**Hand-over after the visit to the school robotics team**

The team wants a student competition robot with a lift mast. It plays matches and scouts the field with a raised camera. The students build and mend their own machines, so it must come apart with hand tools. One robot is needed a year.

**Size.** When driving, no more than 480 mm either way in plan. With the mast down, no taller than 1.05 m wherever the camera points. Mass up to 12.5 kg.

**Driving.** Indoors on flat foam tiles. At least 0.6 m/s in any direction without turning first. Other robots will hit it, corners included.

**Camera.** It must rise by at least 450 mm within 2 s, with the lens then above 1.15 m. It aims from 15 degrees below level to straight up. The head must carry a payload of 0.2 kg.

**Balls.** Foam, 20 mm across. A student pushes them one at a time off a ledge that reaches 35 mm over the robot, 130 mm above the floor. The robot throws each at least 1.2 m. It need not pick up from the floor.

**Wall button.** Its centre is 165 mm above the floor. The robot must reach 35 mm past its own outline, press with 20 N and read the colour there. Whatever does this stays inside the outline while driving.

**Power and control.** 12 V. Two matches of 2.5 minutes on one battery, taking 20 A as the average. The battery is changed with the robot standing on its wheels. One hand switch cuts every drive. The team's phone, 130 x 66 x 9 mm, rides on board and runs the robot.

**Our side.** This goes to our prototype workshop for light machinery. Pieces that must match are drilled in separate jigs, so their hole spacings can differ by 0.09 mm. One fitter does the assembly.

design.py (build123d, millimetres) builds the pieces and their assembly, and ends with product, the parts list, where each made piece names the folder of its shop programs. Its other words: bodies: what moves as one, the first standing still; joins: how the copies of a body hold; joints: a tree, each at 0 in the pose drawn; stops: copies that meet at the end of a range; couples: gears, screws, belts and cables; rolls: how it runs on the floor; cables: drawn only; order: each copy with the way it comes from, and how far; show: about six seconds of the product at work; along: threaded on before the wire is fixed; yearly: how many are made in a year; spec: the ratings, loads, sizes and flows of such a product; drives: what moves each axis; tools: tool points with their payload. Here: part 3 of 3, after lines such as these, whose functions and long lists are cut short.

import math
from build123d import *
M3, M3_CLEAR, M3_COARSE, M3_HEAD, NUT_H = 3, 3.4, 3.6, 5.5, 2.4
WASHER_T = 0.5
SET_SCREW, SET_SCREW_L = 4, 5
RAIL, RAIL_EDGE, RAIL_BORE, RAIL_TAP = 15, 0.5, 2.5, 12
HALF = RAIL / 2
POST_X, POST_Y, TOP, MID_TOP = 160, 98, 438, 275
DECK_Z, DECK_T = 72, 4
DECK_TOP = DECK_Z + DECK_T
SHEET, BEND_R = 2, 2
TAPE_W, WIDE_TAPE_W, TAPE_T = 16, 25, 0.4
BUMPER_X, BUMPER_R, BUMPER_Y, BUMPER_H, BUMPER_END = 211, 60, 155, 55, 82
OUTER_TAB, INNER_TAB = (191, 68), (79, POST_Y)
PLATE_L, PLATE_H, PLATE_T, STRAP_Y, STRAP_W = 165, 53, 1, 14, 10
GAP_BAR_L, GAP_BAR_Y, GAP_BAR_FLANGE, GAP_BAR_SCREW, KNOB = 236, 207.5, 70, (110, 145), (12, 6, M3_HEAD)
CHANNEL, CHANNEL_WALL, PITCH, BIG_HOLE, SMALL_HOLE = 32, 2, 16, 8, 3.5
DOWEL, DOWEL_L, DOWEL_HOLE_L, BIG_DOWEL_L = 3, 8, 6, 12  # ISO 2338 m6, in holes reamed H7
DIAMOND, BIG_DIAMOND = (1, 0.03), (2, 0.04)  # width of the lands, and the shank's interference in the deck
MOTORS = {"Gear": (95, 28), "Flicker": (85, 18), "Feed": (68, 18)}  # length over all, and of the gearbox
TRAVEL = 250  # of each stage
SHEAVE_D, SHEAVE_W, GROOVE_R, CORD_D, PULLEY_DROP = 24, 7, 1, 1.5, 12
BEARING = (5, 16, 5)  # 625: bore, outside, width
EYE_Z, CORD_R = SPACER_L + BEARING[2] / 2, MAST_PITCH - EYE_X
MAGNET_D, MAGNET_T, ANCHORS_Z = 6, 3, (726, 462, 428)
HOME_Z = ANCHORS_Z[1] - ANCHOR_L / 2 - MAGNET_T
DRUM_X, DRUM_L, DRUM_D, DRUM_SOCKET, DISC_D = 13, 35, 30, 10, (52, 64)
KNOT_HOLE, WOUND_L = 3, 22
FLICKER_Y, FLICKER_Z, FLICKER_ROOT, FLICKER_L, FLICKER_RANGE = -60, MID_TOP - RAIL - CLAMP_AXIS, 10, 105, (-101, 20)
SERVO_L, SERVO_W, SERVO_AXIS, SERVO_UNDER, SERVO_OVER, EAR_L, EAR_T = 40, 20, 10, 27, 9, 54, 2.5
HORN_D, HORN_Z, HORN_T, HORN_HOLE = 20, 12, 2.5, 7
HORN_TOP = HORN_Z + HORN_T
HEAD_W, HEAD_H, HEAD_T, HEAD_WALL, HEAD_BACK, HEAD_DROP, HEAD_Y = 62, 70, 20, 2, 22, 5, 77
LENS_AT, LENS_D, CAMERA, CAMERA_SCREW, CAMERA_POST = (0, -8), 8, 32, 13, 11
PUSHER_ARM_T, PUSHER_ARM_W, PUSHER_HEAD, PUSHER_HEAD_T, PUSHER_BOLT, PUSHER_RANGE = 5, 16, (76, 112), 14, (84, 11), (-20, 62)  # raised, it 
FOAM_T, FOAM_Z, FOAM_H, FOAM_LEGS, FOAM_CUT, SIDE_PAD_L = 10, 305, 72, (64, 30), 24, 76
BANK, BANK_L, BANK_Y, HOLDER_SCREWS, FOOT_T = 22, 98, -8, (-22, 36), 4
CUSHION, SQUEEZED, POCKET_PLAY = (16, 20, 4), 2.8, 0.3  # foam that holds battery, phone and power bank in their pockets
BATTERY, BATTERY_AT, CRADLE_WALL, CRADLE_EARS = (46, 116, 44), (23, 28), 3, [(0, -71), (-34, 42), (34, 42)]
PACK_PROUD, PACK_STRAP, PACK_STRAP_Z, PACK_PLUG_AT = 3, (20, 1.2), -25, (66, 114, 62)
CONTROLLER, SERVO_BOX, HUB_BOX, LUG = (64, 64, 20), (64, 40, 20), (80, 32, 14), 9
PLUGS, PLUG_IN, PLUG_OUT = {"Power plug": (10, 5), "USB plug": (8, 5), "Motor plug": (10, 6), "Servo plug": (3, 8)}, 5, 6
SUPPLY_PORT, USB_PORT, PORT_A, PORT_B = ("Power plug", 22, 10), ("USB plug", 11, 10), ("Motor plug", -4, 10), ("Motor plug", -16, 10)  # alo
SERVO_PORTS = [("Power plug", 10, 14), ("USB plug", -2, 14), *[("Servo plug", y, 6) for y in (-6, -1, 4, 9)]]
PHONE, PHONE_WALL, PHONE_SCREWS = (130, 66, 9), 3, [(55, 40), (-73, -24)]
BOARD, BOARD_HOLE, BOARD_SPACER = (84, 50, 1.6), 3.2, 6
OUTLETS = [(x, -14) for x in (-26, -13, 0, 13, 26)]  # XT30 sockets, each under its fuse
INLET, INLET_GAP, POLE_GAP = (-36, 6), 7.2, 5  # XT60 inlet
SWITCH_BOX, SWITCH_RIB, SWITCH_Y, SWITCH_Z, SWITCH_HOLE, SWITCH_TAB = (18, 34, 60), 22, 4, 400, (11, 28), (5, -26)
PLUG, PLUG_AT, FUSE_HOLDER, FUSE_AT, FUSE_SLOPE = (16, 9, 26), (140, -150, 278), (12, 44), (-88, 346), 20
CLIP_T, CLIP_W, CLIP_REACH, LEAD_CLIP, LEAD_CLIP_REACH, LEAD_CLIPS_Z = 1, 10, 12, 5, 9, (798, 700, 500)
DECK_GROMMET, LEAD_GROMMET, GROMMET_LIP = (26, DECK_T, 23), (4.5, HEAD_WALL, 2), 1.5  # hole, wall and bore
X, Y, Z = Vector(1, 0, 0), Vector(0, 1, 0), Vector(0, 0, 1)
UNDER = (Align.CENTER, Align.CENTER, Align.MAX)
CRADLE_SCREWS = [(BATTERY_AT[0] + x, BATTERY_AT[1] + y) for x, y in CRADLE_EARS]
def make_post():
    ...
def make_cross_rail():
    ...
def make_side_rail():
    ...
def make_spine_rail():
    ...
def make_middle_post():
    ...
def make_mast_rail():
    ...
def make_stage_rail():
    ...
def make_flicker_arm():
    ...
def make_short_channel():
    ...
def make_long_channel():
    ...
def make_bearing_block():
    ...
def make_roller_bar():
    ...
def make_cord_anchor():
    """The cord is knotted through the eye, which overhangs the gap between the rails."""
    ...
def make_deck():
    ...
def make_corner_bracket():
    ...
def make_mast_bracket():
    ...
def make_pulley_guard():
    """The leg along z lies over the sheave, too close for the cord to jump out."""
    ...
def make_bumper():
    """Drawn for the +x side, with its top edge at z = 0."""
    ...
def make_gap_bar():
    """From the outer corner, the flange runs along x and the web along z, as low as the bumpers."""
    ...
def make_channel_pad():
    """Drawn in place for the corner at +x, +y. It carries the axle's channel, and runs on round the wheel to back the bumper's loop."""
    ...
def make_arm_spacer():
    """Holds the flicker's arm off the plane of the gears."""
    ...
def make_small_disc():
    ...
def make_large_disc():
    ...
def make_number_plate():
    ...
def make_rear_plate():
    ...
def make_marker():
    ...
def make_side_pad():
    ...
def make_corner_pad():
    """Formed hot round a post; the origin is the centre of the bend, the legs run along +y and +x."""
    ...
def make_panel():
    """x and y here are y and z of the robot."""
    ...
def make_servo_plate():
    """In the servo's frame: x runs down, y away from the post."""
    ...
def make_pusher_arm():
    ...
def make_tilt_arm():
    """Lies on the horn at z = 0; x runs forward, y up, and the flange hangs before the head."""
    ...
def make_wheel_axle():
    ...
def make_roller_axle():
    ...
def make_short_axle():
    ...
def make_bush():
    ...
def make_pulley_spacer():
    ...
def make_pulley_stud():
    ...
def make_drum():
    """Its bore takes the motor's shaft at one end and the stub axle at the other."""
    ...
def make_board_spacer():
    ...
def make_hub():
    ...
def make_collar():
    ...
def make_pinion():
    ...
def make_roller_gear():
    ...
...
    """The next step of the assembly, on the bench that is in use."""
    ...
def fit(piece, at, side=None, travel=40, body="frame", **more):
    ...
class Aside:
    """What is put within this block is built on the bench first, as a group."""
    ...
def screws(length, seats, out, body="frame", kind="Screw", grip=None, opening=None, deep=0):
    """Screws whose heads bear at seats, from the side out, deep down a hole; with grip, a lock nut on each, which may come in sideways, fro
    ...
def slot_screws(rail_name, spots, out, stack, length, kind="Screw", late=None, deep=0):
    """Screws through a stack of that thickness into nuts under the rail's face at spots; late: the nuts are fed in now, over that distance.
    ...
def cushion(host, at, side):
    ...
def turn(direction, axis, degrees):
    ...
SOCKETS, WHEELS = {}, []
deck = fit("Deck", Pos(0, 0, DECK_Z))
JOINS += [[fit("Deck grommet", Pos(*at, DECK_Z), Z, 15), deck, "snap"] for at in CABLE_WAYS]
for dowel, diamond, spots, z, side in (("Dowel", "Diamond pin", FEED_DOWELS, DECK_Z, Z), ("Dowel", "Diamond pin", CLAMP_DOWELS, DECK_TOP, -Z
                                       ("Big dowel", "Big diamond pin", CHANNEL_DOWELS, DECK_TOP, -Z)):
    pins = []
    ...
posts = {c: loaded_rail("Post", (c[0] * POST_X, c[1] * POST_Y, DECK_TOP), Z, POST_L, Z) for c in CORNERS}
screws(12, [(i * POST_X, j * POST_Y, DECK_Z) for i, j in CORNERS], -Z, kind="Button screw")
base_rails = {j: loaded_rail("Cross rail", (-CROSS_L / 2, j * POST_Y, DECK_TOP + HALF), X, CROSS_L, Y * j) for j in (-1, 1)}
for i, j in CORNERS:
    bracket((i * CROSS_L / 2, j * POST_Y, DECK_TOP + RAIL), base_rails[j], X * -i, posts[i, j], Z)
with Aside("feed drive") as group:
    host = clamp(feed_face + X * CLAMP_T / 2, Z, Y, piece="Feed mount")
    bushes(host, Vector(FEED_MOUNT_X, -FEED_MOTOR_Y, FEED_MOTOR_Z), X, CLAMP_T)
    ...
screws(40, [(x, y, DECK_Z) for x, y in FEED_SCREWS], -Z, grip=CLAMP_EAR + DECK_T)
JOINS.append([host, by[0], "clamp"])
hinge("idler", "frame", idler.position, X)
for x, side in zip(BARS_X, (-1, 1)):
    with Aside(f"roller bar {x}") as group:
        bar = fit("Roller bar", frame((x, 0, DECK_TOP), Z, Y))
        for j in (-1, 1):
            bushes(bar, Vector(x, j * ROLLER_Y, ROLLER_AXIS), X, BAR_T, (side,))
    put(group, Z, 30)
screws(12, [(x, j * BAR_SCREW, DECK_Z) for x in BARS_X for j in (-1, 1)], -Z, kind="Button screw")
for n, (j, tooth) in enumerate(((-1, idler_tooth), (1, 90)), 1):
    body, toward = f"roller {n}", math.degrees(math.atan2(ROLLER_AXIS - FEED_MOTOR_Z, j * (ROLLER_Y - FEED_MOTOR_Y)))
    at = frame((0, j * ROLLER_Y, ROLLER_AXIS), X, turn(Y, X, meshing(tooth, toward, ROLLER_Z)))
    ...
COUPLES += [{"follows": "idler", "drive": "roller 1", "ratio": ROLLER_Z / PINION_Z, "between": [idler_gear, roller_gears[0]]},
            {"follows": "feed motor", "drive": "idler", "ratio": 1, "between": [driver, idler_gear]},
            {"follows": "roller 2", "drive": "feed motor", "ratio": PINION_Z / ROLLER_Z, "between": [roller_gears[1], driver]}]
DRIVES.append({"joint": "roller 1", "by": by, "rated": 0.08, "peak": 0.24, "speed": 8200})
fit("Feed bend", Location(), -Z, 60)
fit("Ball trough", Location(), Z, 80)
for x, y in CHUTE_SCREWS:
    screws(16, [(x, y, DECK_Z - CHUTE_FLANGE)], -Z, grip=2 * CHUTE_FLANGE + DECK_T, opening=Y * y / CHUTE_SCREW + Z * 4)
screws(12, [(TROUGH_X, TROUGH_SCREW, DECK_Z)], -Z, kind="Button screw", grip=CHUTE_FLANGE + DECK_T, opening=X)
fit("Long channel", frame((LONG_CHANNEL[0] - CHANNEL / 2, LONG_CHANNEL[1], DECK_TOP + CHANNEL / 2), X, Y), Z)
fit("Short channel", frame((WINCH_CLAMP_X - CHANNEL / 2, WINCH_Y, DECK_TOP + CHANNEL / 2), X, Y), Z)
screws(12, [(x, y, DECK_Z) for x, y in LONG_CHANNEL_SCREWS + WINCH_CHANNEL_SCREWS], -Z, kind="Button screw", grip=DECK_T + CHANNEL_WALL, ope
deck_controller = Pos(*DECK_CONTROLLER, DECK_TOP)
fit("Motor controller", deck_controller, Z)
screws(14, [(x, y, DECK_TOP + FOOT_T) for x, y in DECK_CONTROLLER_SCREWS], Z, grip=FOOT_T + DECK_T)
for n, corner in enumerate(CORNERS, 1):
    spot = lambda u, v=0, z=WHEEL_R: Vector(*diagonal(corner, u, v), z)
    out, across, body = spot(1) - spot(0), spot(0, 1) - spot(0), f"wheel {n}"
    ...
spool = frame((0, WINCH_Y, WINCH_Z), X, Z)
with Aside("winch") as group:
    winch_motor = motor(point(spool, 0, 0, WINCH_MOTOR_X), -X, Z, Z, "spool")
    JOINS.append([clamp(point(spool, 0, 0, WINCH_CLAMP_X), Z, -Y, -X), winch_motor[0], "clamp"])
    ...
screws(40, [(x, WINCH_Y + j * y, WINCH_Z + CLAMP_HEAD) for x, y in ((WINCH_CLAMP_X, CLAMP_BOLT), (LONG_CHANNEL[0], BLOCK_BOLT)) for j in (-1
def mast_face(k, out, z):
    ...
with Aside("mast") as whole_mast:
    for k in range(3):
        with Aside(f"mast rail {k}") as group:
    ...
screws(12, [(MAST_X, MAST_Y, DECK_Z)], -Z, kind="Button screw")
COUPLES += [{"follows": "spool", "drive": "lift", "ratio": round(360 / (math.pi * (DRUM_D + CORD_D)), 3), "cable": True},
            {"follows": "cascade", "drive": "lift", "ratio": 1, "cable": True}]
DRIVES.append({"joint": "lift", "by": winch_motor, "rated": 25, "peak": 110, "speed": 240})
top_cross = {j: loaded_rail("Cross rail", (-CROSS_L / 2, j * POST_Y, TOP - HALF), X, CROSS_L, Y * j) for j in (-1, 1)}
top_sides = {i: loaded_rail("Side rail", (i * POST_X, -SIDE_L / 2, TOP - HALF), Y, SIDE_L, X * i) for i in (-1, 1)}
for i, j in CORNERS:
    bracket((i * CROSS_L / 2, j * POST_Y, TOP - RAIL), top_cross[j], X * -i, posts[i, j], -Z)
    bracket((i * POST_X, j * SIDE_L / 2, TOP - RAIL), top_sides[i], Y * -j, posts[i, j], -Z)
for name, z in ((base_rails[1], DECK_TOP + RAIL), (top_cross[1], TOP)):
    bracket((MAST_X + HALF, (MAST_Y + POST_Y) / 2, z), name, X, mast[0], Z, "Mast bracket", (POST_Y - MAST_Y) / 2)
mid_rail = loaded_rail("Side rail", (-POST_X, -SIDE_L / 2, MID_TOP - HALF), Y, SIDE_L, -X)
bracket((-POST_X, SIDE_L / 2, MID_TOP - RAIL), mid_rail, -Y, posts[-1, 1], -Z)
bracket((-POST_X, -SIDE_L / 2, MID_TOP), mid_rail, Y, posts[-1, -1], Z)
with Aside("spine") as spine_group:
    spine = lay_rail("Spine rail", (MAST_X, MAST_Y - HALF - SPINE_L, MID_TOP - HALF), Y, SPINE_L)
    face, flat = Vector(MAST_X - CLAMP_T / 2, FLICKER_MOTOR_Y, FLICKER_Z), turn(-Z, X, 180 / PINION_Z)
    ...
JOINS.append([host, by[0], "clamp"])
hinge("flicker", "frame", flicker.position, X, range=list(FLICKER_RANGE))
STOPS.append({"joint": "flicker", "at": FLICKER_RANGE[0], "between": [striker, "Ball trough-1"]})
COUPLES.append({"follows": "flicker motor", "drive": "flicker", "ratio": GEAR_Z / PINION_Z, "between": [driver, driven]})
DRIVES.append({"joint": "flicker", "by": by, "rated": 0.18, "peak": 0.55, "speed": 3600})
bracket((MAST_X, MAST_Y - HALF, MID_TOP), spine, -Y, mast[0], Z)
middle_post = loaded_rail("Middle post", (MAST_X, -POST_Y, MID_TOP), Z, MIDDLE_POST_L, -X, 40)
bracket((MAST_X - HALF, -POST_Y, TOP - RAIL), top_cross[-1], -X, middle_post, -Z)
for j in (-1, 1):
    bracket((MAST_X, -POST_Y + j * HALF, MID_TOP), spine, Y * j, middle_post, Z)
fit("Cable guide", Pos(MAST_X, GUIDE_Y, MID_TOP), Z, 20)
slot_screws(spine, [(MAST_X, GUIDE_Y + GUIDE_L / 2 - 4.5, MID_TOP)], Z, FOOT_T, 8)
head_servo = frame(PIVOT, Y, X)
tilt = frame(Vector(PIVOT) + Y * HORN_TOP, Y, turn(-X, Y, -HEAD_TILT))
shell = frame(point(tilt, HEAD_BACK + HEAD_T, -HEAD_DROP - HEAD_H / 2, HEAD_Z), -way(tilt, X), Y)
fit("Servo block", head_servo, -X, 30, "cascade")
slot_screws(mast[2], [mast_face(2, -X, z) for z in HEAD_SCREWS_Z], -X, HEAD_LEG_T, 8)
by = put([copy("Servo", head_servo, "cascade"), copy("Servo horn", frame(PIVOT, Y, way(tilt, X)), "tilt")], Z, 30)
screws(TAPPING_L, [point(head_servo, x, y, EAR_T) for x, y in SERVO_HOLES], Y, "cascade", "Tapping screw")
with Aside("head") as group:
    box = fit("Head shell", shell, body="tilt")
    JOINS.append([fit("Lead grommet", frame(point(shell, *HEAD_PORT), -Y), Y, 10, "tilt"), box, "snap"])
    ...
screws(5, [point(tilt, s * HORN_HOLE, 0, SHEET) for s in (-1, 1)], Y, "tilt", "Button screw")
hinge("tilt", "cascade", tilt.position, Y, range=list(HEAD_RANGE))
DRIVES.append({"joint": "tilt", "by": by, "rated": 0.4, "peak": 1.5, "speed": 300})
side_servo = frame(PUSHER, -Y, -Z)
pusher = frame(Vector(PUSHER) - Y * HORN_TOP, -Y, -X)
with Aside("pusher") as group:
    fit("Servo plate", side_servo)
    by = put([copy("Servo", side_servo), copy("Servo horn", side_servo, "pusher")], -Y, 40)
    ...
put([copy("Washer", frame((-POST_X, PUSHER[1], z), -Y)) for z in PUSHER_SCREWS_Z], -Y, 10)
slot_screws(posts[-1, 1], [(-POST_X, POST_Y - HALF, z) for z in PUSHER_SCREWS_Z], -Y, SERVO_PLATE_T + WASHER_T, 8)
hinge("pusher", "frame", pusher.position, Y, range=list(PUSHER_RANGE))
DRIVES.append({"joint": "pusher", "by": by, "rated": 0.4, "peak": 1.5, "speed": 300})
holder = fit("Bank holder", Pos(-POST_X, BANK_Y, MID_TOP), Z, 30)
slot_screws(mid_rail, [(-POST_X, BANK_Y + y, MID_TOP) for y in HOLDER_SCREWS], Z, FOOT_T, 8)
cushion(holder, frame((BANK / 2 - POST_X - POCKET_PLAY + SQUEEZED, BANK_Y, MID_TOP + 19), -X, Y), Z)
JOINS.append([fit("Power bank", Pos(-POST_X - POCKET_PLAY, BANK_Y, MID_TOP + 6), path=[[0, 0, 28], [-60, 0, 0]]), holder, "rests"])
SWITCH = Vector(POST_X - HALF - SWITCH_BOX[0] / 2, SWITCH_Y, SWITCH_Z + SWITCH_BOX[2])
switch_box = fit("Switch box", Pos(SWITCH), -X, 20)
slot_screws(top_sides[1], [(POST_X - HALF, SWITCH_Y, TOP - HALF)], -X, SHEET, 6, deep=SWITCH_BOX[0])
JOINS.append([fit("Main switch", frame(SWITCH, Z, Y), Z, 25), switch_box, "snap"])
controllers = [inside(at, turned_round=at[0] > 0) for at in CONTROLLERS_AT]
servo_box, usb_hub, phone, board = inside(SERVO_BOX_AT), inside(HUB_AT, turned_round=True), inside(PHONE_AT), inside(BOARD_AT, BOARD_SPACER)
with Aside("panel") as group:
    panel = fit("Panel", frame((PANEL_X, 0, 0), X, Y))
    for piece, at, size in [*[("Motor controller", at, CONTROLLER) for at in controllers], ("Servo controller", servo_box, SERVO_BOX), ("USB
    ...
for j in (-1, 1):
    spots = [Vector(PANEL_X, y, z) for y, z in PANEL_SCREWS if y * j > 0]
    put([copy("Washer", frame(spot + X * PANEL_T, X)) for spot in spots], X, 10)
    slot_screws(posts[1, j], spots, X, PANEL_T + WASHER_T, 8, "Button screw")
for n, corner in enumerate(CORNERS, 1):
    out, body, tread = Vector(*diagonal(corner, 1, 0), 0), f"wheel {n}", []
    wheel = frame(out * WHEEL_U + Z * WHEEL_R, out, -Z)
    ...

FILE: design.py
# Battery cradle and bumpers
with Aside("cradle") as group:
    cradle = fit("Battery cradle", Pos(*BATTERY_AT, DECK_Z))
    for s in (-1, 1):
        cushion(cradle, frame((BATTERY_AT[0] + s * BATTERY[0] / 4, BATTERY_AT[1] + CRADLE_END + CRADLE_WALL, DECK_Z + PACK_STRAP_Z), Y, X), Y)
put(group, -Z, 80)
screws(14, [(x, y, DECK_Z - FOOT_T) for x, y in CRADLE_SCREWS], -Z, grip=FOOT_T + DECK_T)
bumpers = {i: fit("Bumper", frame((0, 0, DECK_Z), Z, X * i), -Z, 90) for i in (-1, 1)}
for i in (-1, 1):
    screws(12, [(i * OUTER_TAB[0], j * OUTER_TAB[1], DECK_Z - SHEET) for j in (-1, 1)], -Z, kind="Button screw", grip=DECK_T + SHEET, opening=X * i * 2)
for j in (-1, 1):
    slot_screws(base_rails[j], [(i * INNER_TAB[0], j * INNER_TAB[1], DECK_TOP) for i in (-1, 1)], -Z, DECK_T + SHEET, 10)
number_plate = fit("Number plate", frame((-BUMPER_X, 0, DECK_Z - BUMPER_H / 2), -X, Y), -X, 20)
strap = fit("Plate strap", frame((-BUMPER_X + (SHEET - PLATE_T) / 2, STRAP_Y, DECK_Z - BUMPER_H / 2), Y, X), in_place="wound")
JOINS += [[number_plate, bumpers[-1], "glue"], [strap, bumpers[-1], "glue"]]

# Foam pads and bands of tape
JOINS.append([fit("Corner pad", Pos(-POST_X - HALF + FOAM_T, -POST_Y - HALF, FOAM_Z), -X - Y, 40), posts[-1, -1], "glue"])
JOINS.append([fit("Side pad", frame((-POST_X + HALF, POST_Y + HALF - SIDE_PAD_L / 2, FOAM_Z + FOAM_H / 2), X, Y), X, 20), posts[-1, 1], "glue"])
for host, at, along in [*[(top_sides[-1], (-POST_X, y, TOP - HALF), Y) for y in (61, -38)], *[(top_cross[-1], (x, -POST_Y, TOP - HALF), X) for x in (-90, 123)],
                        (posts[-1, -1], (-POST_X, -POST_Y, 243), Z)]:
    JOINS.append([fit("Tape", frame(at, along), in_place="wound"), host, "glue"])
JOINS.append([fit("Wide tape", Pos(-POST_X, -POST_Y, 390), in_place="wound"), posts[-1, -1], "glue"])

# The battery is changed by hand, with the robot on its wheels: lift off the bar in front, then undo the strap and the plug beside it
fit("Battery", Pos(*BATTERY_AT, DECK_Z - CRADLE_H), Y, BATTERY[1] + 30)
JOINS.append([fit("Battery strap", Pos(*BATTERY_AT, DECK_Z + PACK_STRAP_Z), in_place="tied"), cradle, "tie"])
fit("Battery plug", Pos(PLUG_AT) * Pos(0, 0, -PLUG[2] / 2), -Y, 40)
fit("Battery plug", frame(PACK_PLUG_AT, X, Z) * Pos(0, 0, -PLUG[2] / 2), Y, 40)
for j in (-1, 1):
    fit("Gap bar", frame((0, j * GAP_BAR_Y, DECK_TOP + SHEET), -Z, Y * -j), Z, 80)
    seats = [(i * GAP_BAR_SCREW[0], j * GAP_BAR_SCREW[1], DECK_TOP + SHEET) for i in (-1, 1)]
    bar_screws = screws(8, seats, Z)
    if j > 0:  # the battery's side
        JOINS += [[fit("Thumb knob", Pos(*seat), Z, 20), screw, "press"] for seat, screw in zip(seats, bar_screws)]
CLIP_R = FUSE_HOLDER[0] / 2 + CLIP_T
middle = frame((POST_X - HALF - CLIP_R, *FUSE_AT), turn(Y, X, FUSE_SLOPE), X)
fuse, clip = middle * Pos(0, 0, -FUSE_HOLDER[1] / 2), middle * Pos(0, 0, (-POST_Y - point(middle, 0, -CLIP_REACH, 0).Y) / way(middle, Z).Y)
with Aside("fuse") as group:
    JOINS.append([fit("Fuse holder", fuse), fit("Fuse clip", clip, way(clip, -Z), 30), "clamp"])
put(group, -X, 40)
slot_screws(posts[1, -1], [point(clip, CLIP_R, -CLIP_REACH, 0)], -X, 2 * CLIP_T, 6)

# ---------------------------------------------------------------- cords and leads
# Rails
#   12 V, 20 A: NiMH pack 3 Ah with its own 30 A fuse - two 30 A plugs - 30 A fuse - main switch, rated 30 A DC - power board; thin-wall leads of 2.5 mm2, 2.8 mm outside. The switch is the stop: it cuts every drive.
#   12 V, 10 A each: the board's five fused outlets - four motor controllers and the servo controller.
#   6 V, 6 A: servo controller - both servos.   5 V, 0.5 A: controllers - encoders and sensors.   5 V, 1 A: power bank - camera.
# Drivers and inputs (each motor: red and black lead 0.75 mm2, and a four-core encoder lead; the feed motor has none)
#   Controller 1, on the deck: wheels 1 and 4.   Controller 2: flicker, and feed rollers (no encoder).
#   Controller 3: winch.   Controller 4: wheels 2 and 3.   All brake by shorting the motor.
#   Servo controller: tilt and pusher servos (three cores each), colour sensor and home switch (one sheathed lead each).
#   USB: phone - hub - all five controllers.
CABLES = []
RED, BLACK = "#c81e2d plastic", "black plastic"
POWER, MOTOR_LEADS = [(2.8, RED), (2.8, BLACK)], [(2, RED), (2, BLACK), (2.4, "#d9a23c plastic")]
RIBBON = 1.2
SERVO_LEAD = [(RIBBON, "#6e3c1e plastic"), (RIBBON, RED), (RIBBON, "#e6782d plastic")]
USB, SENSOR_LEAD, CORD = [(3, "white plastic")], [(2, "#e0b43c plastic")], [(CORD_D, "#dce65a plastic")]


def harness(cores, start, via, end):
    """Cores side by side. An end is (body, point, way out, step from core to core); a point on the way is (x, y, z), (body, (x, y, z)) or (body, (x, y, z), way)."""
    stops = [start[:2], *[p if isinstance(tuple(p)[0], str) else ("frame", p) for p in via], end[:2]]
    spots = [Vector(s[1]) for s in stops]
    ways = [start[2], *[Vector(s[2]) if len(s) > 2 else (b - a).normalized() + (c - b).normalized() for s, a, b, c in zip(stops[1:], spots, spots[1:], spots[2:])], -end[2]]
    for k, (d, finish) in enumerate(cores):
        steps = [start[3] if 2 * i < len(stops) else end[3] for i in range(len(stops))]
        CABLES.append({"d": d, "finish": finish, "through": [[s[0], listed(p + step * (k - (len(cores) - 1) / 2)), listed(w.normalized())] for s, p, step, w in zip(stops, spots, steps, ways)]})


def end_at(spot, out, step=(0, 0, 0), body="frame"):
    return body, Vector(spot), Vector(out), Vector(step)


def port(case, size, which, pitch=3):
    """Puts a lead's plug into one of a module's sockets."""
    plug, along, high = which
    at = case * Location(socket_plane(size, along, high))
    fit(plug, at, path=[listed(way(at, Z) * (PLUG_IN + PLUG_OUT + 1)), listed(way(case, Z) * 45), [0, -200, 0]])
    return end_at(point(at, 0, 0, PLUG_IN + PLUG_OUT), way(at, Z), way(at, Y if plug == "Servo plug" else -X) * pitch)


def terminal(x, y):
    return end_at(point(board, x, y, BOARD[2]), -X, -Z * POLE_GAP)


def socket(body):
    return end_at(SOCKETS[body].position, way(SOCKETS[body], X), way(SOCKETS[body], Y) * 3)


def over(pulley_at, body):
    """A cord's way over a pulley, rising on its +x side."""
    return [(body, pulley_at + turn(X, -Y, a) * CORD_R, turn(Z, -Y, a)) for a in range(0, 181, 45)]


# Lift cord and cascade cord
take_off = point(spool, 0, 0, DRUM_X + 10) + Y * (DRUM_D + CORD_D) / 2
rise = (lift_pulley + X * CORD_R - take_off).normalized()
harness(CORD, end_at(take_off, rise, body="spool"), [take_off + rise * 50, lift_pulley + X * CORD_R - rise * 30, *over(lift_pulley, "frame")], end_at(lift_eye, Z, body="lift"))
harness(CORD, end_at(fixed_eye, Z), over(cascade_pulley, "lift"), end_at(cascade_eye, Z, body="cascade"))

# Battery to the board
plug, pack_plug = Vector(PLUG_AT), Vector(PACK_PLUG_AT)
harness(POWER, end_at((BATTERY_AT[0], BATTERY_AT[1] + BATTERY[1] / 2, 65), Y, Z * 3), [(28, 105, 63)], end_at(pack_plug - X * PLUG[2] / 2, -X, Z * 4))
harness(POWER, end_at(pack_plug + X * PLUG[2] / 2, X, Z * 4), [(85, 116, 78), (94, 111, 98), (104, 90, 101), (120, 40, 98), (124, -30, 102), (128, -75, 118), (138, -140, 160), (140, -138, 215)],
        end_at(plug - Z * PLUG[2] / 2, -Z, X * 4))
harness(POWER[:1], end_at(plug + Vector(-2, 0, PLUG[2] / 2), Z), [(141, -136, 320)], end_at(fuse.position, -way(fuse, Z)))
harness(POWER[:1], end_at(point(fuse, 0, 0, FUSE_HOLDER[1]), way(fuse, Z)), [(139, -25, 368), (142, -3, 386), ("frame", (143.5, -1, 405), Z)], end_at(SWITCH + Vector(0, -SWITCH_TAB[0], SWITCH_TAB[1]), -Z))
harness(POWER[:1], end_at(SWITCH + Vector(0, *SWITCH_TAB), -Z), [("frame", (143.5, 9, 400), -Z), (136, 40, 360), (128, 72, 300), (140, 80, 271)], terminal(INLET[0], INLET[1] + INLET_GAP / 2))
harness(POWER[1:], end_at(plug + Vector(2, 0, PLUG[2] / 2), Z), [(140, -138, 327), (138, -90, 359), (136, -20, 374), (130, 36, 356), (123, 72, 298), (138, 80, 266)], terminal(INLET[0], INLET[1] - INLET_GAP / 2))

# Board to the controllers, and hub to the controllers
flicker_box, winch_box, wheel_box = controllers
for outlet, via, end in zip(OUTLETS, (
        [(135, 72, 240), (100, 62, 195), (60, -28, 160), (22, -32, 125), (22, -34, 95)],
        [(138, 58, 243), (118, 40, 215), (130, 2, 195), (150, -2, 181)],
        [(136, 45, 244), (112, 20, 205), (122, -14, 160), (146, -10, 141)],
        [(138, 32, 243), (120, 14, 228), (140, -9, 216)],
        [(140, 19, 246), (126, 2, 262), (142, -10, 268)]), (
        *[port(case, CONTROLLER, SUPPLY_PORT) for case in (deck_controller, winch_box, wheel_box, flicker_box)], port(servo_box, SERVO_BOX, SERVO_PORTS[0]))):
    harness(POWER, terminal(*outlet), via, end)

for k, (via, end) in enumerate((
        ([(124, 30, 366), (130, 70, 340), (152, 68, 324)], end_at(point(phone, -PHONE[0] / 2, 0, SQUEEZED + PHONE[2] / 2), Y)),
        ([(122, 15, 360), (118, 20, 290), (138, -6, 262)], port(servo_box, SERVO_BOX, SERVO_PORTS[1])),
        ([(120, 20, 360), (112, 42, 320), (104, 0, 262), (110, -70, 245), (118, -80, 215), (126, -30, 200), (146, -10, 205)], port(flicker_box, CONTROLLER, USB_PORT)),
        ([(118, 18, 360), (110, 30, 280), (116, 8, 215), (142, -3, 190)], port(winch_box, CONTROLLER, USB_PORT)),
        ([(116, 22, 360), (106, 38, 280), (104, 5, 190), (122, -16, 142), (146, -10, 130)], port(wheel_box, CONTROLLER, USB_PORT)),
        ([(114, 26, 360), (96, 40, 280), (66, 0, 190), (26, -40, 135), (22, -43, 98)], port(deck_controller, CONTROLLER, USB_PORT)))):
    start = end_at(point(usb_hub, -HUB_BOX[0] / 2, 8 - 5 * (k // 2), 5 + 4 * (k % 2)), way(usb_hub, -X))
    reach, z = -44 - 6 * k, start[1].Z
    harness(USB, start, [(154, reach + 8, z + 2), (140, reach, z + 10), (124 - k, reach + 14, z + 12), (120 - k, -8, z)] + via, end)

# Motors
for body, via, end in (
        ("motor 1", [(-40, -58, 46), (-16, -92, 56), (2, -100, 40), (22, -94, 32), (24, -78, 50), ("frame", (22, -74, 74), Z), (25, -74, 84)], port(deck_controller, CONTROLLER, PORT_B)),
        ("motor 4", [(-42, 52, 50), (-24, 36, 50), (-20, -30, 52), (-6, -60, 54), (14, -66, 60), ("frame", (22, -66, 74), Z), (25, -63, 84)], port(deck_controller, CONTROLLER, PORT_A)),
        ("motor 2", [(103, -6, 50), (126, -5, 56), ("frame", (131, -4, 74), Z), (144, -10, 97)], port(wheel_box, CONTROLLER, PORT_B)),
        ("motor 3", [(103, 6, 50), (124, 4, 56), ("frame", (130, 3, 74), Z), (136, -6, 98), (146, -12, 113)], port(wheel_box, CONTROLLER, PORT_A)),
        ("spool", [(146, 14, 163), (140, 4, 185), (146, -2, 212)], port(winch_box, CONTROLLER, PORT_B)),
        ("flicker motor", [(29, -104, 200), (70, -70, 178), (115, -22, 172), (145, -9, 185)], port(flicker_box, CONTROLLER, PORT_A)),
        ("feed motor", [(-34, -30, 99), (-34, -62, 112), (-8, -68, 120), (45, -55, 128), (100, -28, 150), (144, -9, 172)], port(flicker_box, CONTROLLER, PORT_B))):
    harness(MOTOR_LEADS[:2] if body == "feed motor" else MOTOR_LEADS, socket(body), via, end)

# Side pusher and its sensor
ACROSS = [(-138, 52, 106), (-145, 15, 102), (-145, -15, 102), (-139, -56, 102), (-112, -84, 98), (-60, -96, 97), (10, -98, 99), (50, -90, 128), (72, -70, 185), (104, -34, 238), (142, -10, 250)]
harness(SERVO_LEAD, end_at(point(side_servo, SERVO_L - SERVO_AXIS, 0, -20), -Z, X * RIBBON), [(-137, 104, 122), (-124, 80, 118), *ACROSS], port(servo_box, SERVO_BOX, SERVO_PORTS[2], RIBBON))
harness(SENSOR_LEAD, end_at(point(pusher, SENSOR_X - SENSOR[0] / 2, 0, PUSHER_ARM_T + 3), X, body="pusher"),
        [("pusher", point(pusher, 70, 0, PUSHER_ARM_T + 3), X), ("pusher", point(pusher, 25, 0, PUSHER_ARM_T + 5)), (-128, 58, 164), (-120, 62, 136), *[(x + 3, y - 1, z + 2) for x, y, z in ACROSS]], port(servo_box, SERVO_BOX, SERVO_PORTS[3]))


# The head's leads hang in a loop behind the mast, between a clip on stage 2 and one on the fixed rail.
# The loop hangs free and its foot rises as fast as stage 1, so it is listed with that body
def service_loop(shift):
    top, middle, low = [[(body, ring + Z * s * CLIP_W, -Z) for s in (1, -1)] for body, ring in lead_clips]
    loop = [("lift", (-104, 88, 530), -Z), ("lift", (-82, 106, 474), X + Y), ("lift", (-62, 118, 520), Z), ("frame", (-52, 114, 715), Z), ("frame", (-44, 100, 735), -Y + X * 0.5)]
    return [(body, Vector(p) + (X + Y) * shift, w) for body, p, w in (*top, *loop, *middle, *low, ("frame", (-32, 94, 472), X + Y - Z * 2))]


TO_PANEL = [(-15, 100, 456), (40, 98, 443), (105, 94, 444), (124, 74, 428), (122, 50, 340), (118, 14, 280), (142, -8, 256)]
harness(SERVO_LEAD, end_at(point(head_servo, SERVO_L - SERVO_AXIS, 0, -20), X, Y * RIBBON, "cascade"),
        [("cascade", (-68, 68, 862)), ("cascade", (-68, 90, 852)), ("cascade", (-88, 88, 826)), *service_loop(-0.4), *TO_PANEL], port(servo_box, SERVO_BOX, SERVO_PORTS[4], RIBBON))
harness(SENSOR_LEAD, end_at(mast_face(0, Y, HOME_Z + 12) + Y * 4, Z), [(-41, 90, 473), *[(x, y + 3, z + 1) for x, y, z in TO_PANEL]], port(servo_box, SERVO_BOX, SERVO_PORTS[5]))
# The camera's lead passes through the tilt axis, so that tilting takes no slack from the loop
harness(SENSOR_LEAD, end_at(point(shell, LENS_AT[0] + CAMERA / 2, LENS_AT[1] + CAMERA / 4, HEAD_WALL + CAMERA_POST + 1), Y, body="tilt"),
        [("tilt", point(shell, *HEAD_PORT) - Y * 5, Y), ("tilt", point(shell, *HEAD_PORT) + Y * 3, Y), ("tilt", point(tilt, 22, -8, 26)), ("cascade", point(tilt, 0, 0, 26)),
         ("cascade", (-97, 108, 846)), ("cascade", (-92, 88, 822)), *service_loop(1), (-44, 104, 456),
         (-70, 98, 448), (-120, 92, 447), (-140, 60, 446), (-143, 20, 425), (-155, -4, 402)], end_at((-POST_X, BANK_Y, MID_TOP + 6 + BANK_L), Z))

if __name__ == "__main__":
    def each(piece, shape):
        return [at * shape for at in PLACES[piece]]

    assembly = Compound(children=[
        *each("Post", make_post()),  # Post
        *each("Cross rail", make_cross_rail()),  # Cross rail
        *each("Side rail", make_side_rail()),  # Side rail
        *each("Spine rail", make_spine_rail()),  # Spine rail
        *each("Middle post", make_middle_post()),  # Middle post
        *each("Mast rail", make_mast_rail()),  # Mast rail
        *each("Stage rail", make_stage_rail()),  # Stage rail
        *each("Flicker arm", make_flicker_arm()),  # Flicker arm
        *each("Short channel", make_short_channel()),  # Short channel
        *each("Long channel", make_long_channel()),  # Long channel
        *each("Deck", make_deck()),  # Deck
        *each("Bumper", make_bumper()),  # Bumper
        *each("Gap bar", make_gap_bar()),  # Gap bar
        *each("Corner bracket", make_corner_bracket()),  # Corner bracket
        *each("Mast bracket", make_mast_bracket()),  # Mast bracket
        *each("Channel pad", make_channel_pad()),  # Channel pad
        *each("Arm spacer", make_arm_spacer()),  # Arm spacer
        *each("Small disc", make_small_disc()),  # Small disc
        *each("Large disc", make_large_disc()),  # Large disc
        *each("Servo plate", make_servo_plate()),  # Servo plate
        *each("Tilt arm", make_tilt_arm()),  # Tilt arm
        *each("Pulley guard", make_pulley_guard()),  # Pulley guard
        *each("Motor clamp", make_motor_clamp()),  # Motor clamp
        *each("Feed mount", make_feed_mount()),  # Feed mount
        *each("Flicker mount", make_flicker_mount()),  # Flicker mount
        *each("Bearing block", make_bearing_block()),  # Bearing block
        *each("Roller bar", make_roller_bar()),  # Roller bar
        *each("Hub", make_hub()),  # Hub
        *each("Collar", make_collar()),  # Collar
        *each("Pinion", make_pinion()),  # Pinion
        *each("Roller gear", make_roller_gear()),  # Roller gear
        *each("Flicker gear", make_flicker_gear()),  # Flicker gear
        *each("Pulley spacer", make_pulley_spacer()),  # Pulley spacer
        *each("Sheave", make_sheave()),  # Sheave
        *each("Drum", make_drum()),  # Drum
        *each("Cord anchor", make_cord_anchor()),  # Cord anchor
        *each("Wheel axle", make_wheel_axle()),  # Wheel axle
        *each("Roller axle", make_roller_axle()),  # Roller axle
        *each("Short axle", make_short_axle()),  # Short axle
        *each("Pulley stud", make_pulley_stud()),  # Pulley stud
        *each("Bush", make_bush()),  # Bush
        *each("Pusher arm", make_pusher_arm()),  # Pusher arm
        *each("Slider", make_slider()),  # Slider
        *each("Mast guide", make_mast_guide()),  # Mast guide
        *each("Board spacer", make_board_spacer()),  # Board spacer
        *each("Roller core", make_roller_core()),  # Roller core
        *each("Feed bend", make_feed_bend()),  # Feed bend
        *each("Ball trough", make_ball_trough()),  # Ball trough
        *each("Striker", make_striker()),  # Striker
        *each("Servo block", make_servo_block()),  # Servo block
        *each("Pusher head", make_pusher_head()),  # Pusher head
        *each("Head shell", make_head_shell()),  # Head shell
        *each("Head lid", make_head_lid()),  # Head lid
        *each("Phone frame", make_phone_frame()),  # Phone frame
        *each("Battery cradle", make_battery_cradle()),  # Battery cradle
        *each("Bank holder", make_bank_holder()),  # Bank holder
        *each("Cable guide", make_cable_guide()),  # Cable guide
        *each("Switch box", make_switch_box()),  # Switch box
        *each("Number plate", make_number_plate()),  # Number plate
        *each("Rear plate", make_rear_plate()),  # Rear plate
        *each("Marker", make_marker()),  # Marker
        *each("Corner pad", make_corner_pad()),  # Corner pad
        *each("Side pad", make_side_pad()),  # Side pad
        *each("Tyre", make_tyre()),  # Tyre
        *each("Panel", make_panel()),  # Panel
        *each("Power board", make_power_board()),  # Power board
        *each("Omni wheel", make_omni_wheel()),  # Omni wheel
        *each("Omni roller", make_omni_roller()),  # Omni roller
        *each("Gear motor", gearmotor(*MOTORS["Gear"])),  # Gear motor
        *each("Gear motor shaft", make_motor_shaft()),  # Gear motor shaft
        *each("Gear motor cap", make_motor_cap()),  # Gear motor cap
        *each("Flicker motor", gearmotor(*MOTORS["Flicker"])),  # Flicker motor
        *each("Flicker motor shaft", make_motor_shaft()),  # Flicker motor shaft
        *each("Flicker motor cap", make_motor_cap()),  # Flicker motor cap
        *each("Feed motor", gearmotor(*MOTORS["Feed"])),  # Feed motor
        *each("Feed motor shaft", make_motor_shaft()),  # Feed motor shaft
        *each("Feed motor cap", make_motor_cap()),  # Feed motor cap
        *each("Servo", make_servo()),  # Servo
        *each("Servo horn", make_servo_horn()),  # Servo horn
        *each("Motor controller", make_case(CONTROLLER, (SUPPLY_PORT, USB_PORT, PORT_A, PORT_B))),  # Motor controller
        *each("Servo controller", make_case(SERVO_BOX, SERVO_PORTS)),  # Servo controller
        *each("USB hub", make_case(HUB_BOX)),  # USB hub
        *each("Phone", make_slab(PHONE, 6)),  # Phone
        *each("Battery", make_slab(BATTERY, 10)),  # Battery
        *each("Battery strap", make_battery_strap()),  # Battery strap
        *each("Power bank", make_slab((BANK, BANK, BANK_L), 3)),  # Power bank
        *each("Camera", make_camera()),  # Camera
        *each("Colour sensor", make_slab(SENSOR, 1)),  # Colour sensor
        *each("Battery plug", make_slab(PLUG, 2)),  # Battery plug
        *each("Fuse holder", make_round(*FUSE_HOLDER)),  # Fuse holder
        *each("Power plug", make_plug("Power plug")),  # Power plug
        *each("Motor plug", make_plug("Motor plug")),  # Motor plug
        *each("USB plug", make_plug("USB plug")),  # USB plug
        *each("Servo plug", make_plug("Servo plug")),  # Servo plug
        *each("Fuse clip", make_clip(FUSE_HOLDER[0], CLIP_REACH)),  # Fuse clip
        *each("Lead clip", make_clip(LEAD_CLIP, LEAD_CLIP_REACH)),  # Lead clip
        *each("Deck grommet", make_grommet(*DECK_GROMMET)),  # Deck grommet
        *each("Lead grommet", make_grommet(*LEAD_GROMMET)),  # Lead grommet
        *each("Cushion", make_slab(CUSHION, 1)),  # Cushion
        *each("Thumb knob", make_round(*KNOB)),  # Thumb knob
        *each("Home switch", make_home_switch()),  # Home switch
        *each("Wound cord", make_round(DRUM_D + 2 * CORD_D, WOUND_L, DRUM_D)),  # Wound cord
        *each("Tape", make_band(RAIL, RAIL, TAPE_W)),  # Tape
        *each("Wide tape", make_band(RAIL, RAIL, WIDE_TAPE_W)),  # Wide tape
        *each("Plate strap", make_band(SHEET + PLATE_T, BUMPER_H, STRAP_W)),  # Plate strap
        *each("Slot nut", make_slot_nut()),  # Slot nut
        *each("Lock nut", make_nut(4)),  # Lock nut
        *each("Washer", make_round(7, WASHER_T, 3.2)),  # Washer
        *each("Set screw", make_round(SET_SCREW, SET_SCREW_L, align=UNDER)),  # Set screw
        *each("Tapping screw", make_tapping_screw()),  # Tapping screw
        *each("Dowel", make_dowel(DOWEL, DOWEL_L)),  # Dowel
        *each("Big dowel", make_dowel(BIG_HOLE, BIG_DOWEL_L)),  # Big dowel
        *each("Diamond pin", make_diamond_pin(DOWEL, DOWEL_L, *DIAMOND)),  # Diamond pin
        *each("Big diamond pin", make_diamond_pin(BIG_HOLE, BIG_DOWEL_L, *BIG_DIAMOND)),  # Big diamond pin
        *each("Magnet", make_round(MAGNET_D, MAGNET_T)),  # Magnet
        *each("Main switch", make_rocker()),  # Main switch
        *each("Bearing inner ring", make_round(8.5, BEARING[2], BEARING[0])),  # Bearing inner ring
        *each("Bearing outer ring", make_round(BEARING[1], BEARING[2], 8.6)),  # Bearing outer ring
        *each("Button screw M3x12", make_button_screw(12)),  # Button screw M3x12
        *each("Screw M3x6", make_screw(6)),  # Screw M3x6
        *each("Screw M3x14", make_screw(14)),  # Screw M3x14
        *each("Button screw M3x18", make_button_screw(18)),  # Button screw M3x18
        *each("Screw M3x40", make_screw(40)),  # Screw M3x40
        *each("Screw M3x30", make_screw(30)),  # Screw M3x30
        *each("Screw M3x45", make_screw(45)),  # Screw M3x45
        *each("Screw M3x4", make_screw(4)),  # Screw M3x4
        *each("Button screw M3x6", make_button_screw(6)),  # Button screw M3x6
        *each("Screw M3x18", make_screw(18)),  # Screw M3x18
        *each("Screw M3x12", make_screw(12)),  # Screw M3x12
        *each("Screw M3x10", make_screw(10)),  # Screw M3x10
        *each("Screw M3x35", make_screw(35)),  # Screw M3x35
        *each("Screw M3x8", make_screw(8)),  # Screw M3x8
        *each("Button screw M3x10", make_button_screw(10)),  # Button screw M3x10
        *each("Button screw M3x5", make_button_screw(5)),  # Button screw M3x5
        *each("Screw M3x25", make_screw(25)),  # Screw M3x25
        *each("Button screw M3x8", make_button_screw(8)),  # Button screw M3x8
        *each("Screw M3x22", make_screw(22)),  # Screw M3x22
        *each("Screw M3x16", make_screw(16)),  # Screw M3x16
        *each("Screw M3x20", make_screw(20)),  # Screw M3x20
    ])


def made(piece, material, finish, **more):
    return {piece: {"folder": piece.lower().replace(" ", "_"), "material": material, "finish": finish, **more}}


def bought(piece, name, finish, grams, **more):
    return {piece: {"bought": name, "finish": finish, "grams": grams, **more}}


def tapped(start, end, d=M3, pitch=0.5):
    return {"male": False, "d": d, "pitch": pitch, "from": list(start), "to": list(end)}


PROFILE, PLATE, BAR, STEEL, ACETAL = "aluminium 6063-T6", "aluminium 5052-H32", "aluminium 6061-T6", "stainless steel 303", "acetal (POM)"
GEARMOTOR, FEED_MOTOR = "DC planetary gear motor 37 mm 12 V 40:1 150 rpm 2 Nm stall with encoder", "DC planetary gear motor 37 mm 12 V 5:1 1200 rpm 0.3 Nm stall"
FLICKER_MOTOR, OMNI_WHEEL = FEED_MOTOR + " with encoder", "omni wheel 100 mm, one row of ten rollers, 10 kg"
SERVO = "standard servo 6 V 1.5 Nm with metal horn"
PIECES = {}

for entry in [
    *[made(p, PROFILE, "aluminium") for p in ("Post", "Cross rail", "Side rail", "Spine rail", "Middle post", "Mast rail", "Stage rail", "Flicker arm", "Short channel", "Long channel")],
    *[made(p, PLATE, "aluminium") for p in ("Deck", "Bumper", "Gap bar", "Corner bracket", "Mast bracket", "Channel pad", "Arm spacer", "Small disc", "Large disc", "Servo plate", "Tilt arm", "Pulley guard")],
    *[made(p, BAR, "aluminium") for p in ("Motor clamp", "Feed mount", "Flicker mount", "Bearing block", "Roller bar", "Hub", "Collar", "Pinion", "Roller gear", "Flicker gear", "Pulley spacer", "Sheave", "Drum", "Cord anchor")],
    *[made(p, STEEL, "stainless steel") for p in ("Wheel axle", "Roller axle", "Short axle", "Pulley stud")],
    made("Bush", "phosphor bronze", "bronze"), made("Pusher arm", ACETAL, "black plastic"),
    *[made(p, ACETAL, "white plastic") for p in ("Slider", "Mast guide", "Board spacer")],
    *[made(p, "PA12", "black plastic") for p in ("Roller core", "Feed bend")], made("Servo block", "PA12", "#d8d0b4 plastic"), made("Striker", "PA12", "#b8945c plastic"),
    made("Pusher head", "PETG", "white plastic"), made("Ball trough", "resin", "clear"),
    *[made(p, "PETG", "black plastic") for p in ("Head shell", "Head lid", "Phone frame", "Battery cradle")],
    *[made(p, "PETG", "#e0281e plastic") for p in ("Bank holder", "Cable guide", "Switch box")],
    *[made(p, "ABS", "white plastic") for p in ("Number plate", "Rear plate")], made("Marker", "ABS", "#f03c32 plastic"),
    *[made(p, "foam", "#8a8478 plastic") for p in ("Corner pad", "Side pad")],
    made("Tyre", "rubber NR", "black rubber"), made("Panel", "PC", "clear"), made("Power board", "FR4", "green plastic"),
    bought("Gear motor", GEARMOTOR, "zinc steel", 315), bought("Gear motor shaft", GEARMOTOR, "steel", 6), bought("Gear motor cap", GEARMOTOR, "black plastic", 20),
    bought("Flicker motor", FLICKER_MOTOR, "zinc steel", 255), bought("Flicker motor shaft", FLICKER_MOTOR, "steel", 6), bought("Flicker motor cap", FLICKER_MOTOR, "black plastic", 20),
    bought("Omni wheel", OMNI_WHEEL, "white plastic", 65), bought("Omni roller", OMNI_WHEEL, "grey plastic", 3),
    bought("Feed motor", FEED_MOTOR, "zinc steel", 245), bought("Feed motor shaft", FEED_MOTOR, "steel", 6), bought("Feed motor cap", FEED_MOTOR, "black plastic", 10),
    bought("Servo", SERVO, "black plastic", 60), bought("Servo horn", SERVO, "aluminium", 5, threads=[tapped((x, y, HORN_TOP), (x, y, HORN_Z)) for x, y in HORN_HOLES]),
    bought("Motor controller", "two-channel DC motor controller 12 V 2 x 10 A with encoder inputs and USB", "#b4b8b8 plastic", 95),
    bought("Servo controller", "servo and sensor controller 12 V in, 6 V 6 A out, USB", "#c8c8c4 plastic", 60),
    bought("USB hub", "USB hub 5 V with six fixed leads", "black plastic", 45), bought("Phone", "smartphone 4.5 inch", "#9db8f0 plastic", 135),
    bought("Battery", "NiMH battery pack 12 V 3000 mAh with built-in 30 A fuse", "black plastic", 600), bought("Power bank", "USB power bank 5 V 2600 mAh with protection", "white plastic", 70),
    bought("Camera", "Wi-Fi camera module 5 V 1 W", "black plastic", 12), bought("Colour sensor", "colour sensor module 5 V", "black plastic", 3),
    bought("Battery plug", "two-pole battery plug and socket 30 A, keyed", "white plastic", 7), bought("Fuse holder", "inline fuse holder with fuse 30 A", "#d81e32 plastic", 8),
    bought("Power plug", "two-pole power plug 15 A, keyed", "#d81e32 plastic", 1), bought("Motor plug", "six-pole motor and encoder plug 10 A, keyed", "black plastic", 1),
    bought("USB plug", "mini USB plug", "white plastic", 1), bought("Servo plug", "servo and sensor plug 3 A, keyed", "black plastic", 0.3),
    bought("Fuse clip", "nylon P-clip 12 mm", "white plastic", 1, material="PA6"), bought("Lead clip", "nylon P-clip 5 mm", "white plastic", 0.5, material="PA6"),
    bought("Thumb knob", "press-on knurled knob 12 mm for M3 cap screws", "black plastic", 0.6, material="PA6"),
    bought("Deck grommet", "grommet for a 26 mm hole in 4 mm plate", "black rubber", 2, material="rubber"),
    bought("Lead grommet", "strain-relief grommet for a 2 mm lead", "black rubber", 0.2, material="rubber"),
    bought("Cushion", "self-adhesive foam pad 16 x 20 x 4", "black rubber", 0.2, material="foam"),
    bought("Main switch", "rocker switch KCD3, 30 A at 12 V DC, with insulated 6.3 mm tabs", "black plastic", 9, material="PA6"),
    bought("Slot nut", "M3 slot nut with sprung ball, for 15 mm profile", "zinc steel", 0.8, material="mild steel S235", threads=[tapped((0, 0, 0), (0, 0, NUT_H))]),
    bought("Diamond pin", "diamond locating pin 3 x 8, shank 3.03 h6, head 2.92, hardened and ground", "steel", 0.4, material="bearing steel 100Cr6"),
    bought("Big diamond pin", "diamond locating pin 8 x 12, shank 8.04 h6, head 7.92, hardened and ground", "steel", 3.6, material="bearing steel 100Cr6"),
    bought("Battery strap", "hook-and-loop strap 20 mm", "black rubber", 5, material="fabric", flexible=True),
    bought("Wide tape", "PVC tape 25 mm", "black plastic", 0.8, material="PVC", flexible=True),
    bought("Home switch", "magnetic limit switch 5 V", "black plastic", 5),
    bought("Wound cord", "braided polyethylene cord 1.5 mm, 900 N", "#dce65a plastic", 2, material="HDPE"),
    bought("Tape", "PVC tape 16 mm", "black plastic", 0.5, material="PVC", flexible=True), bought("Plate strap", "PVC tape 10 mm", "black plastic", 0.7, material="PVC", flexible=True),
    *[{p: {"bought": name}} for p, name in (("Lock nut", "ISO10511 M3"), ("Washer", "ISO7089 M3"), ("Set screw", "ISO4026 M4x5"), ("Tapping screw", "TAPPING 2.9x13"),
                                            ("Dowel", "ISO2338 3x8"), ("Big dowel", "ISO2338 8x12"), ("Magnet", "MAGNET 6x3"), ("Bearing inner ring", "BEARING 625"), ("Bearing outer ring", "BEARING 625"))],
    *[{p: {"bought": ("ISO7380 " if p.startswith("Button") else "ISO4762 ") + p.split()[-1]}} for p in PLACES if "M3x" in p],
]:
    PIECES.update(entry)


def tidy(steps):
    """Without the nut steps of rails that take no nuts."""
    return [{**s, "steps": tidy(s["steps"])} if "group" in s else s for s in steps if s.get("put", True)]


product = {
    "name": "Student competition robot with lift mast",
    "yearly": 1,
    "pieces": PIECES,
    "bodies": BODIES,
    "joins": JOINS,
    "joints": JOINTS,
    "stops": STOPS,
    "couples": COUPLES,
    "drives": DRIVES,
    "tools": [{"on": "Head shell-1", "at": listed(point(shell, *LENS_AT, 0)), "payload_kg": 0.2}],
    "rolls": {"along": [0, -1, 0], "wheels": WHEELS},
    "cables": CABLES,
    "order": tidy(ORDER),
    "show": [{"move": {"pusher": PUSHER_RANGE[1], "flicker": FLICKER_RANGE[0]}, "seconds": 0.8},
             {"move": {"roll": 300, "roller 1": 1440}, "seconds": 1.3},
             {"move": {"flicker": FLICKER_RANGE[1]}, "seconds": 0.3},
             {"move": {"lift": TRAVEL, "tilt": 60, "flicker": 0}, "seconds": 1.5},
             {"move": {"tilt": 0, "pusher": 0}, "seconds": 0.8},
             {"move": {"lift": 0, "roll": 0}, "seconds": 1.5}],
    "spec": {"size": [465, 430, 880], "grams": 11000, "volts": 12},
}
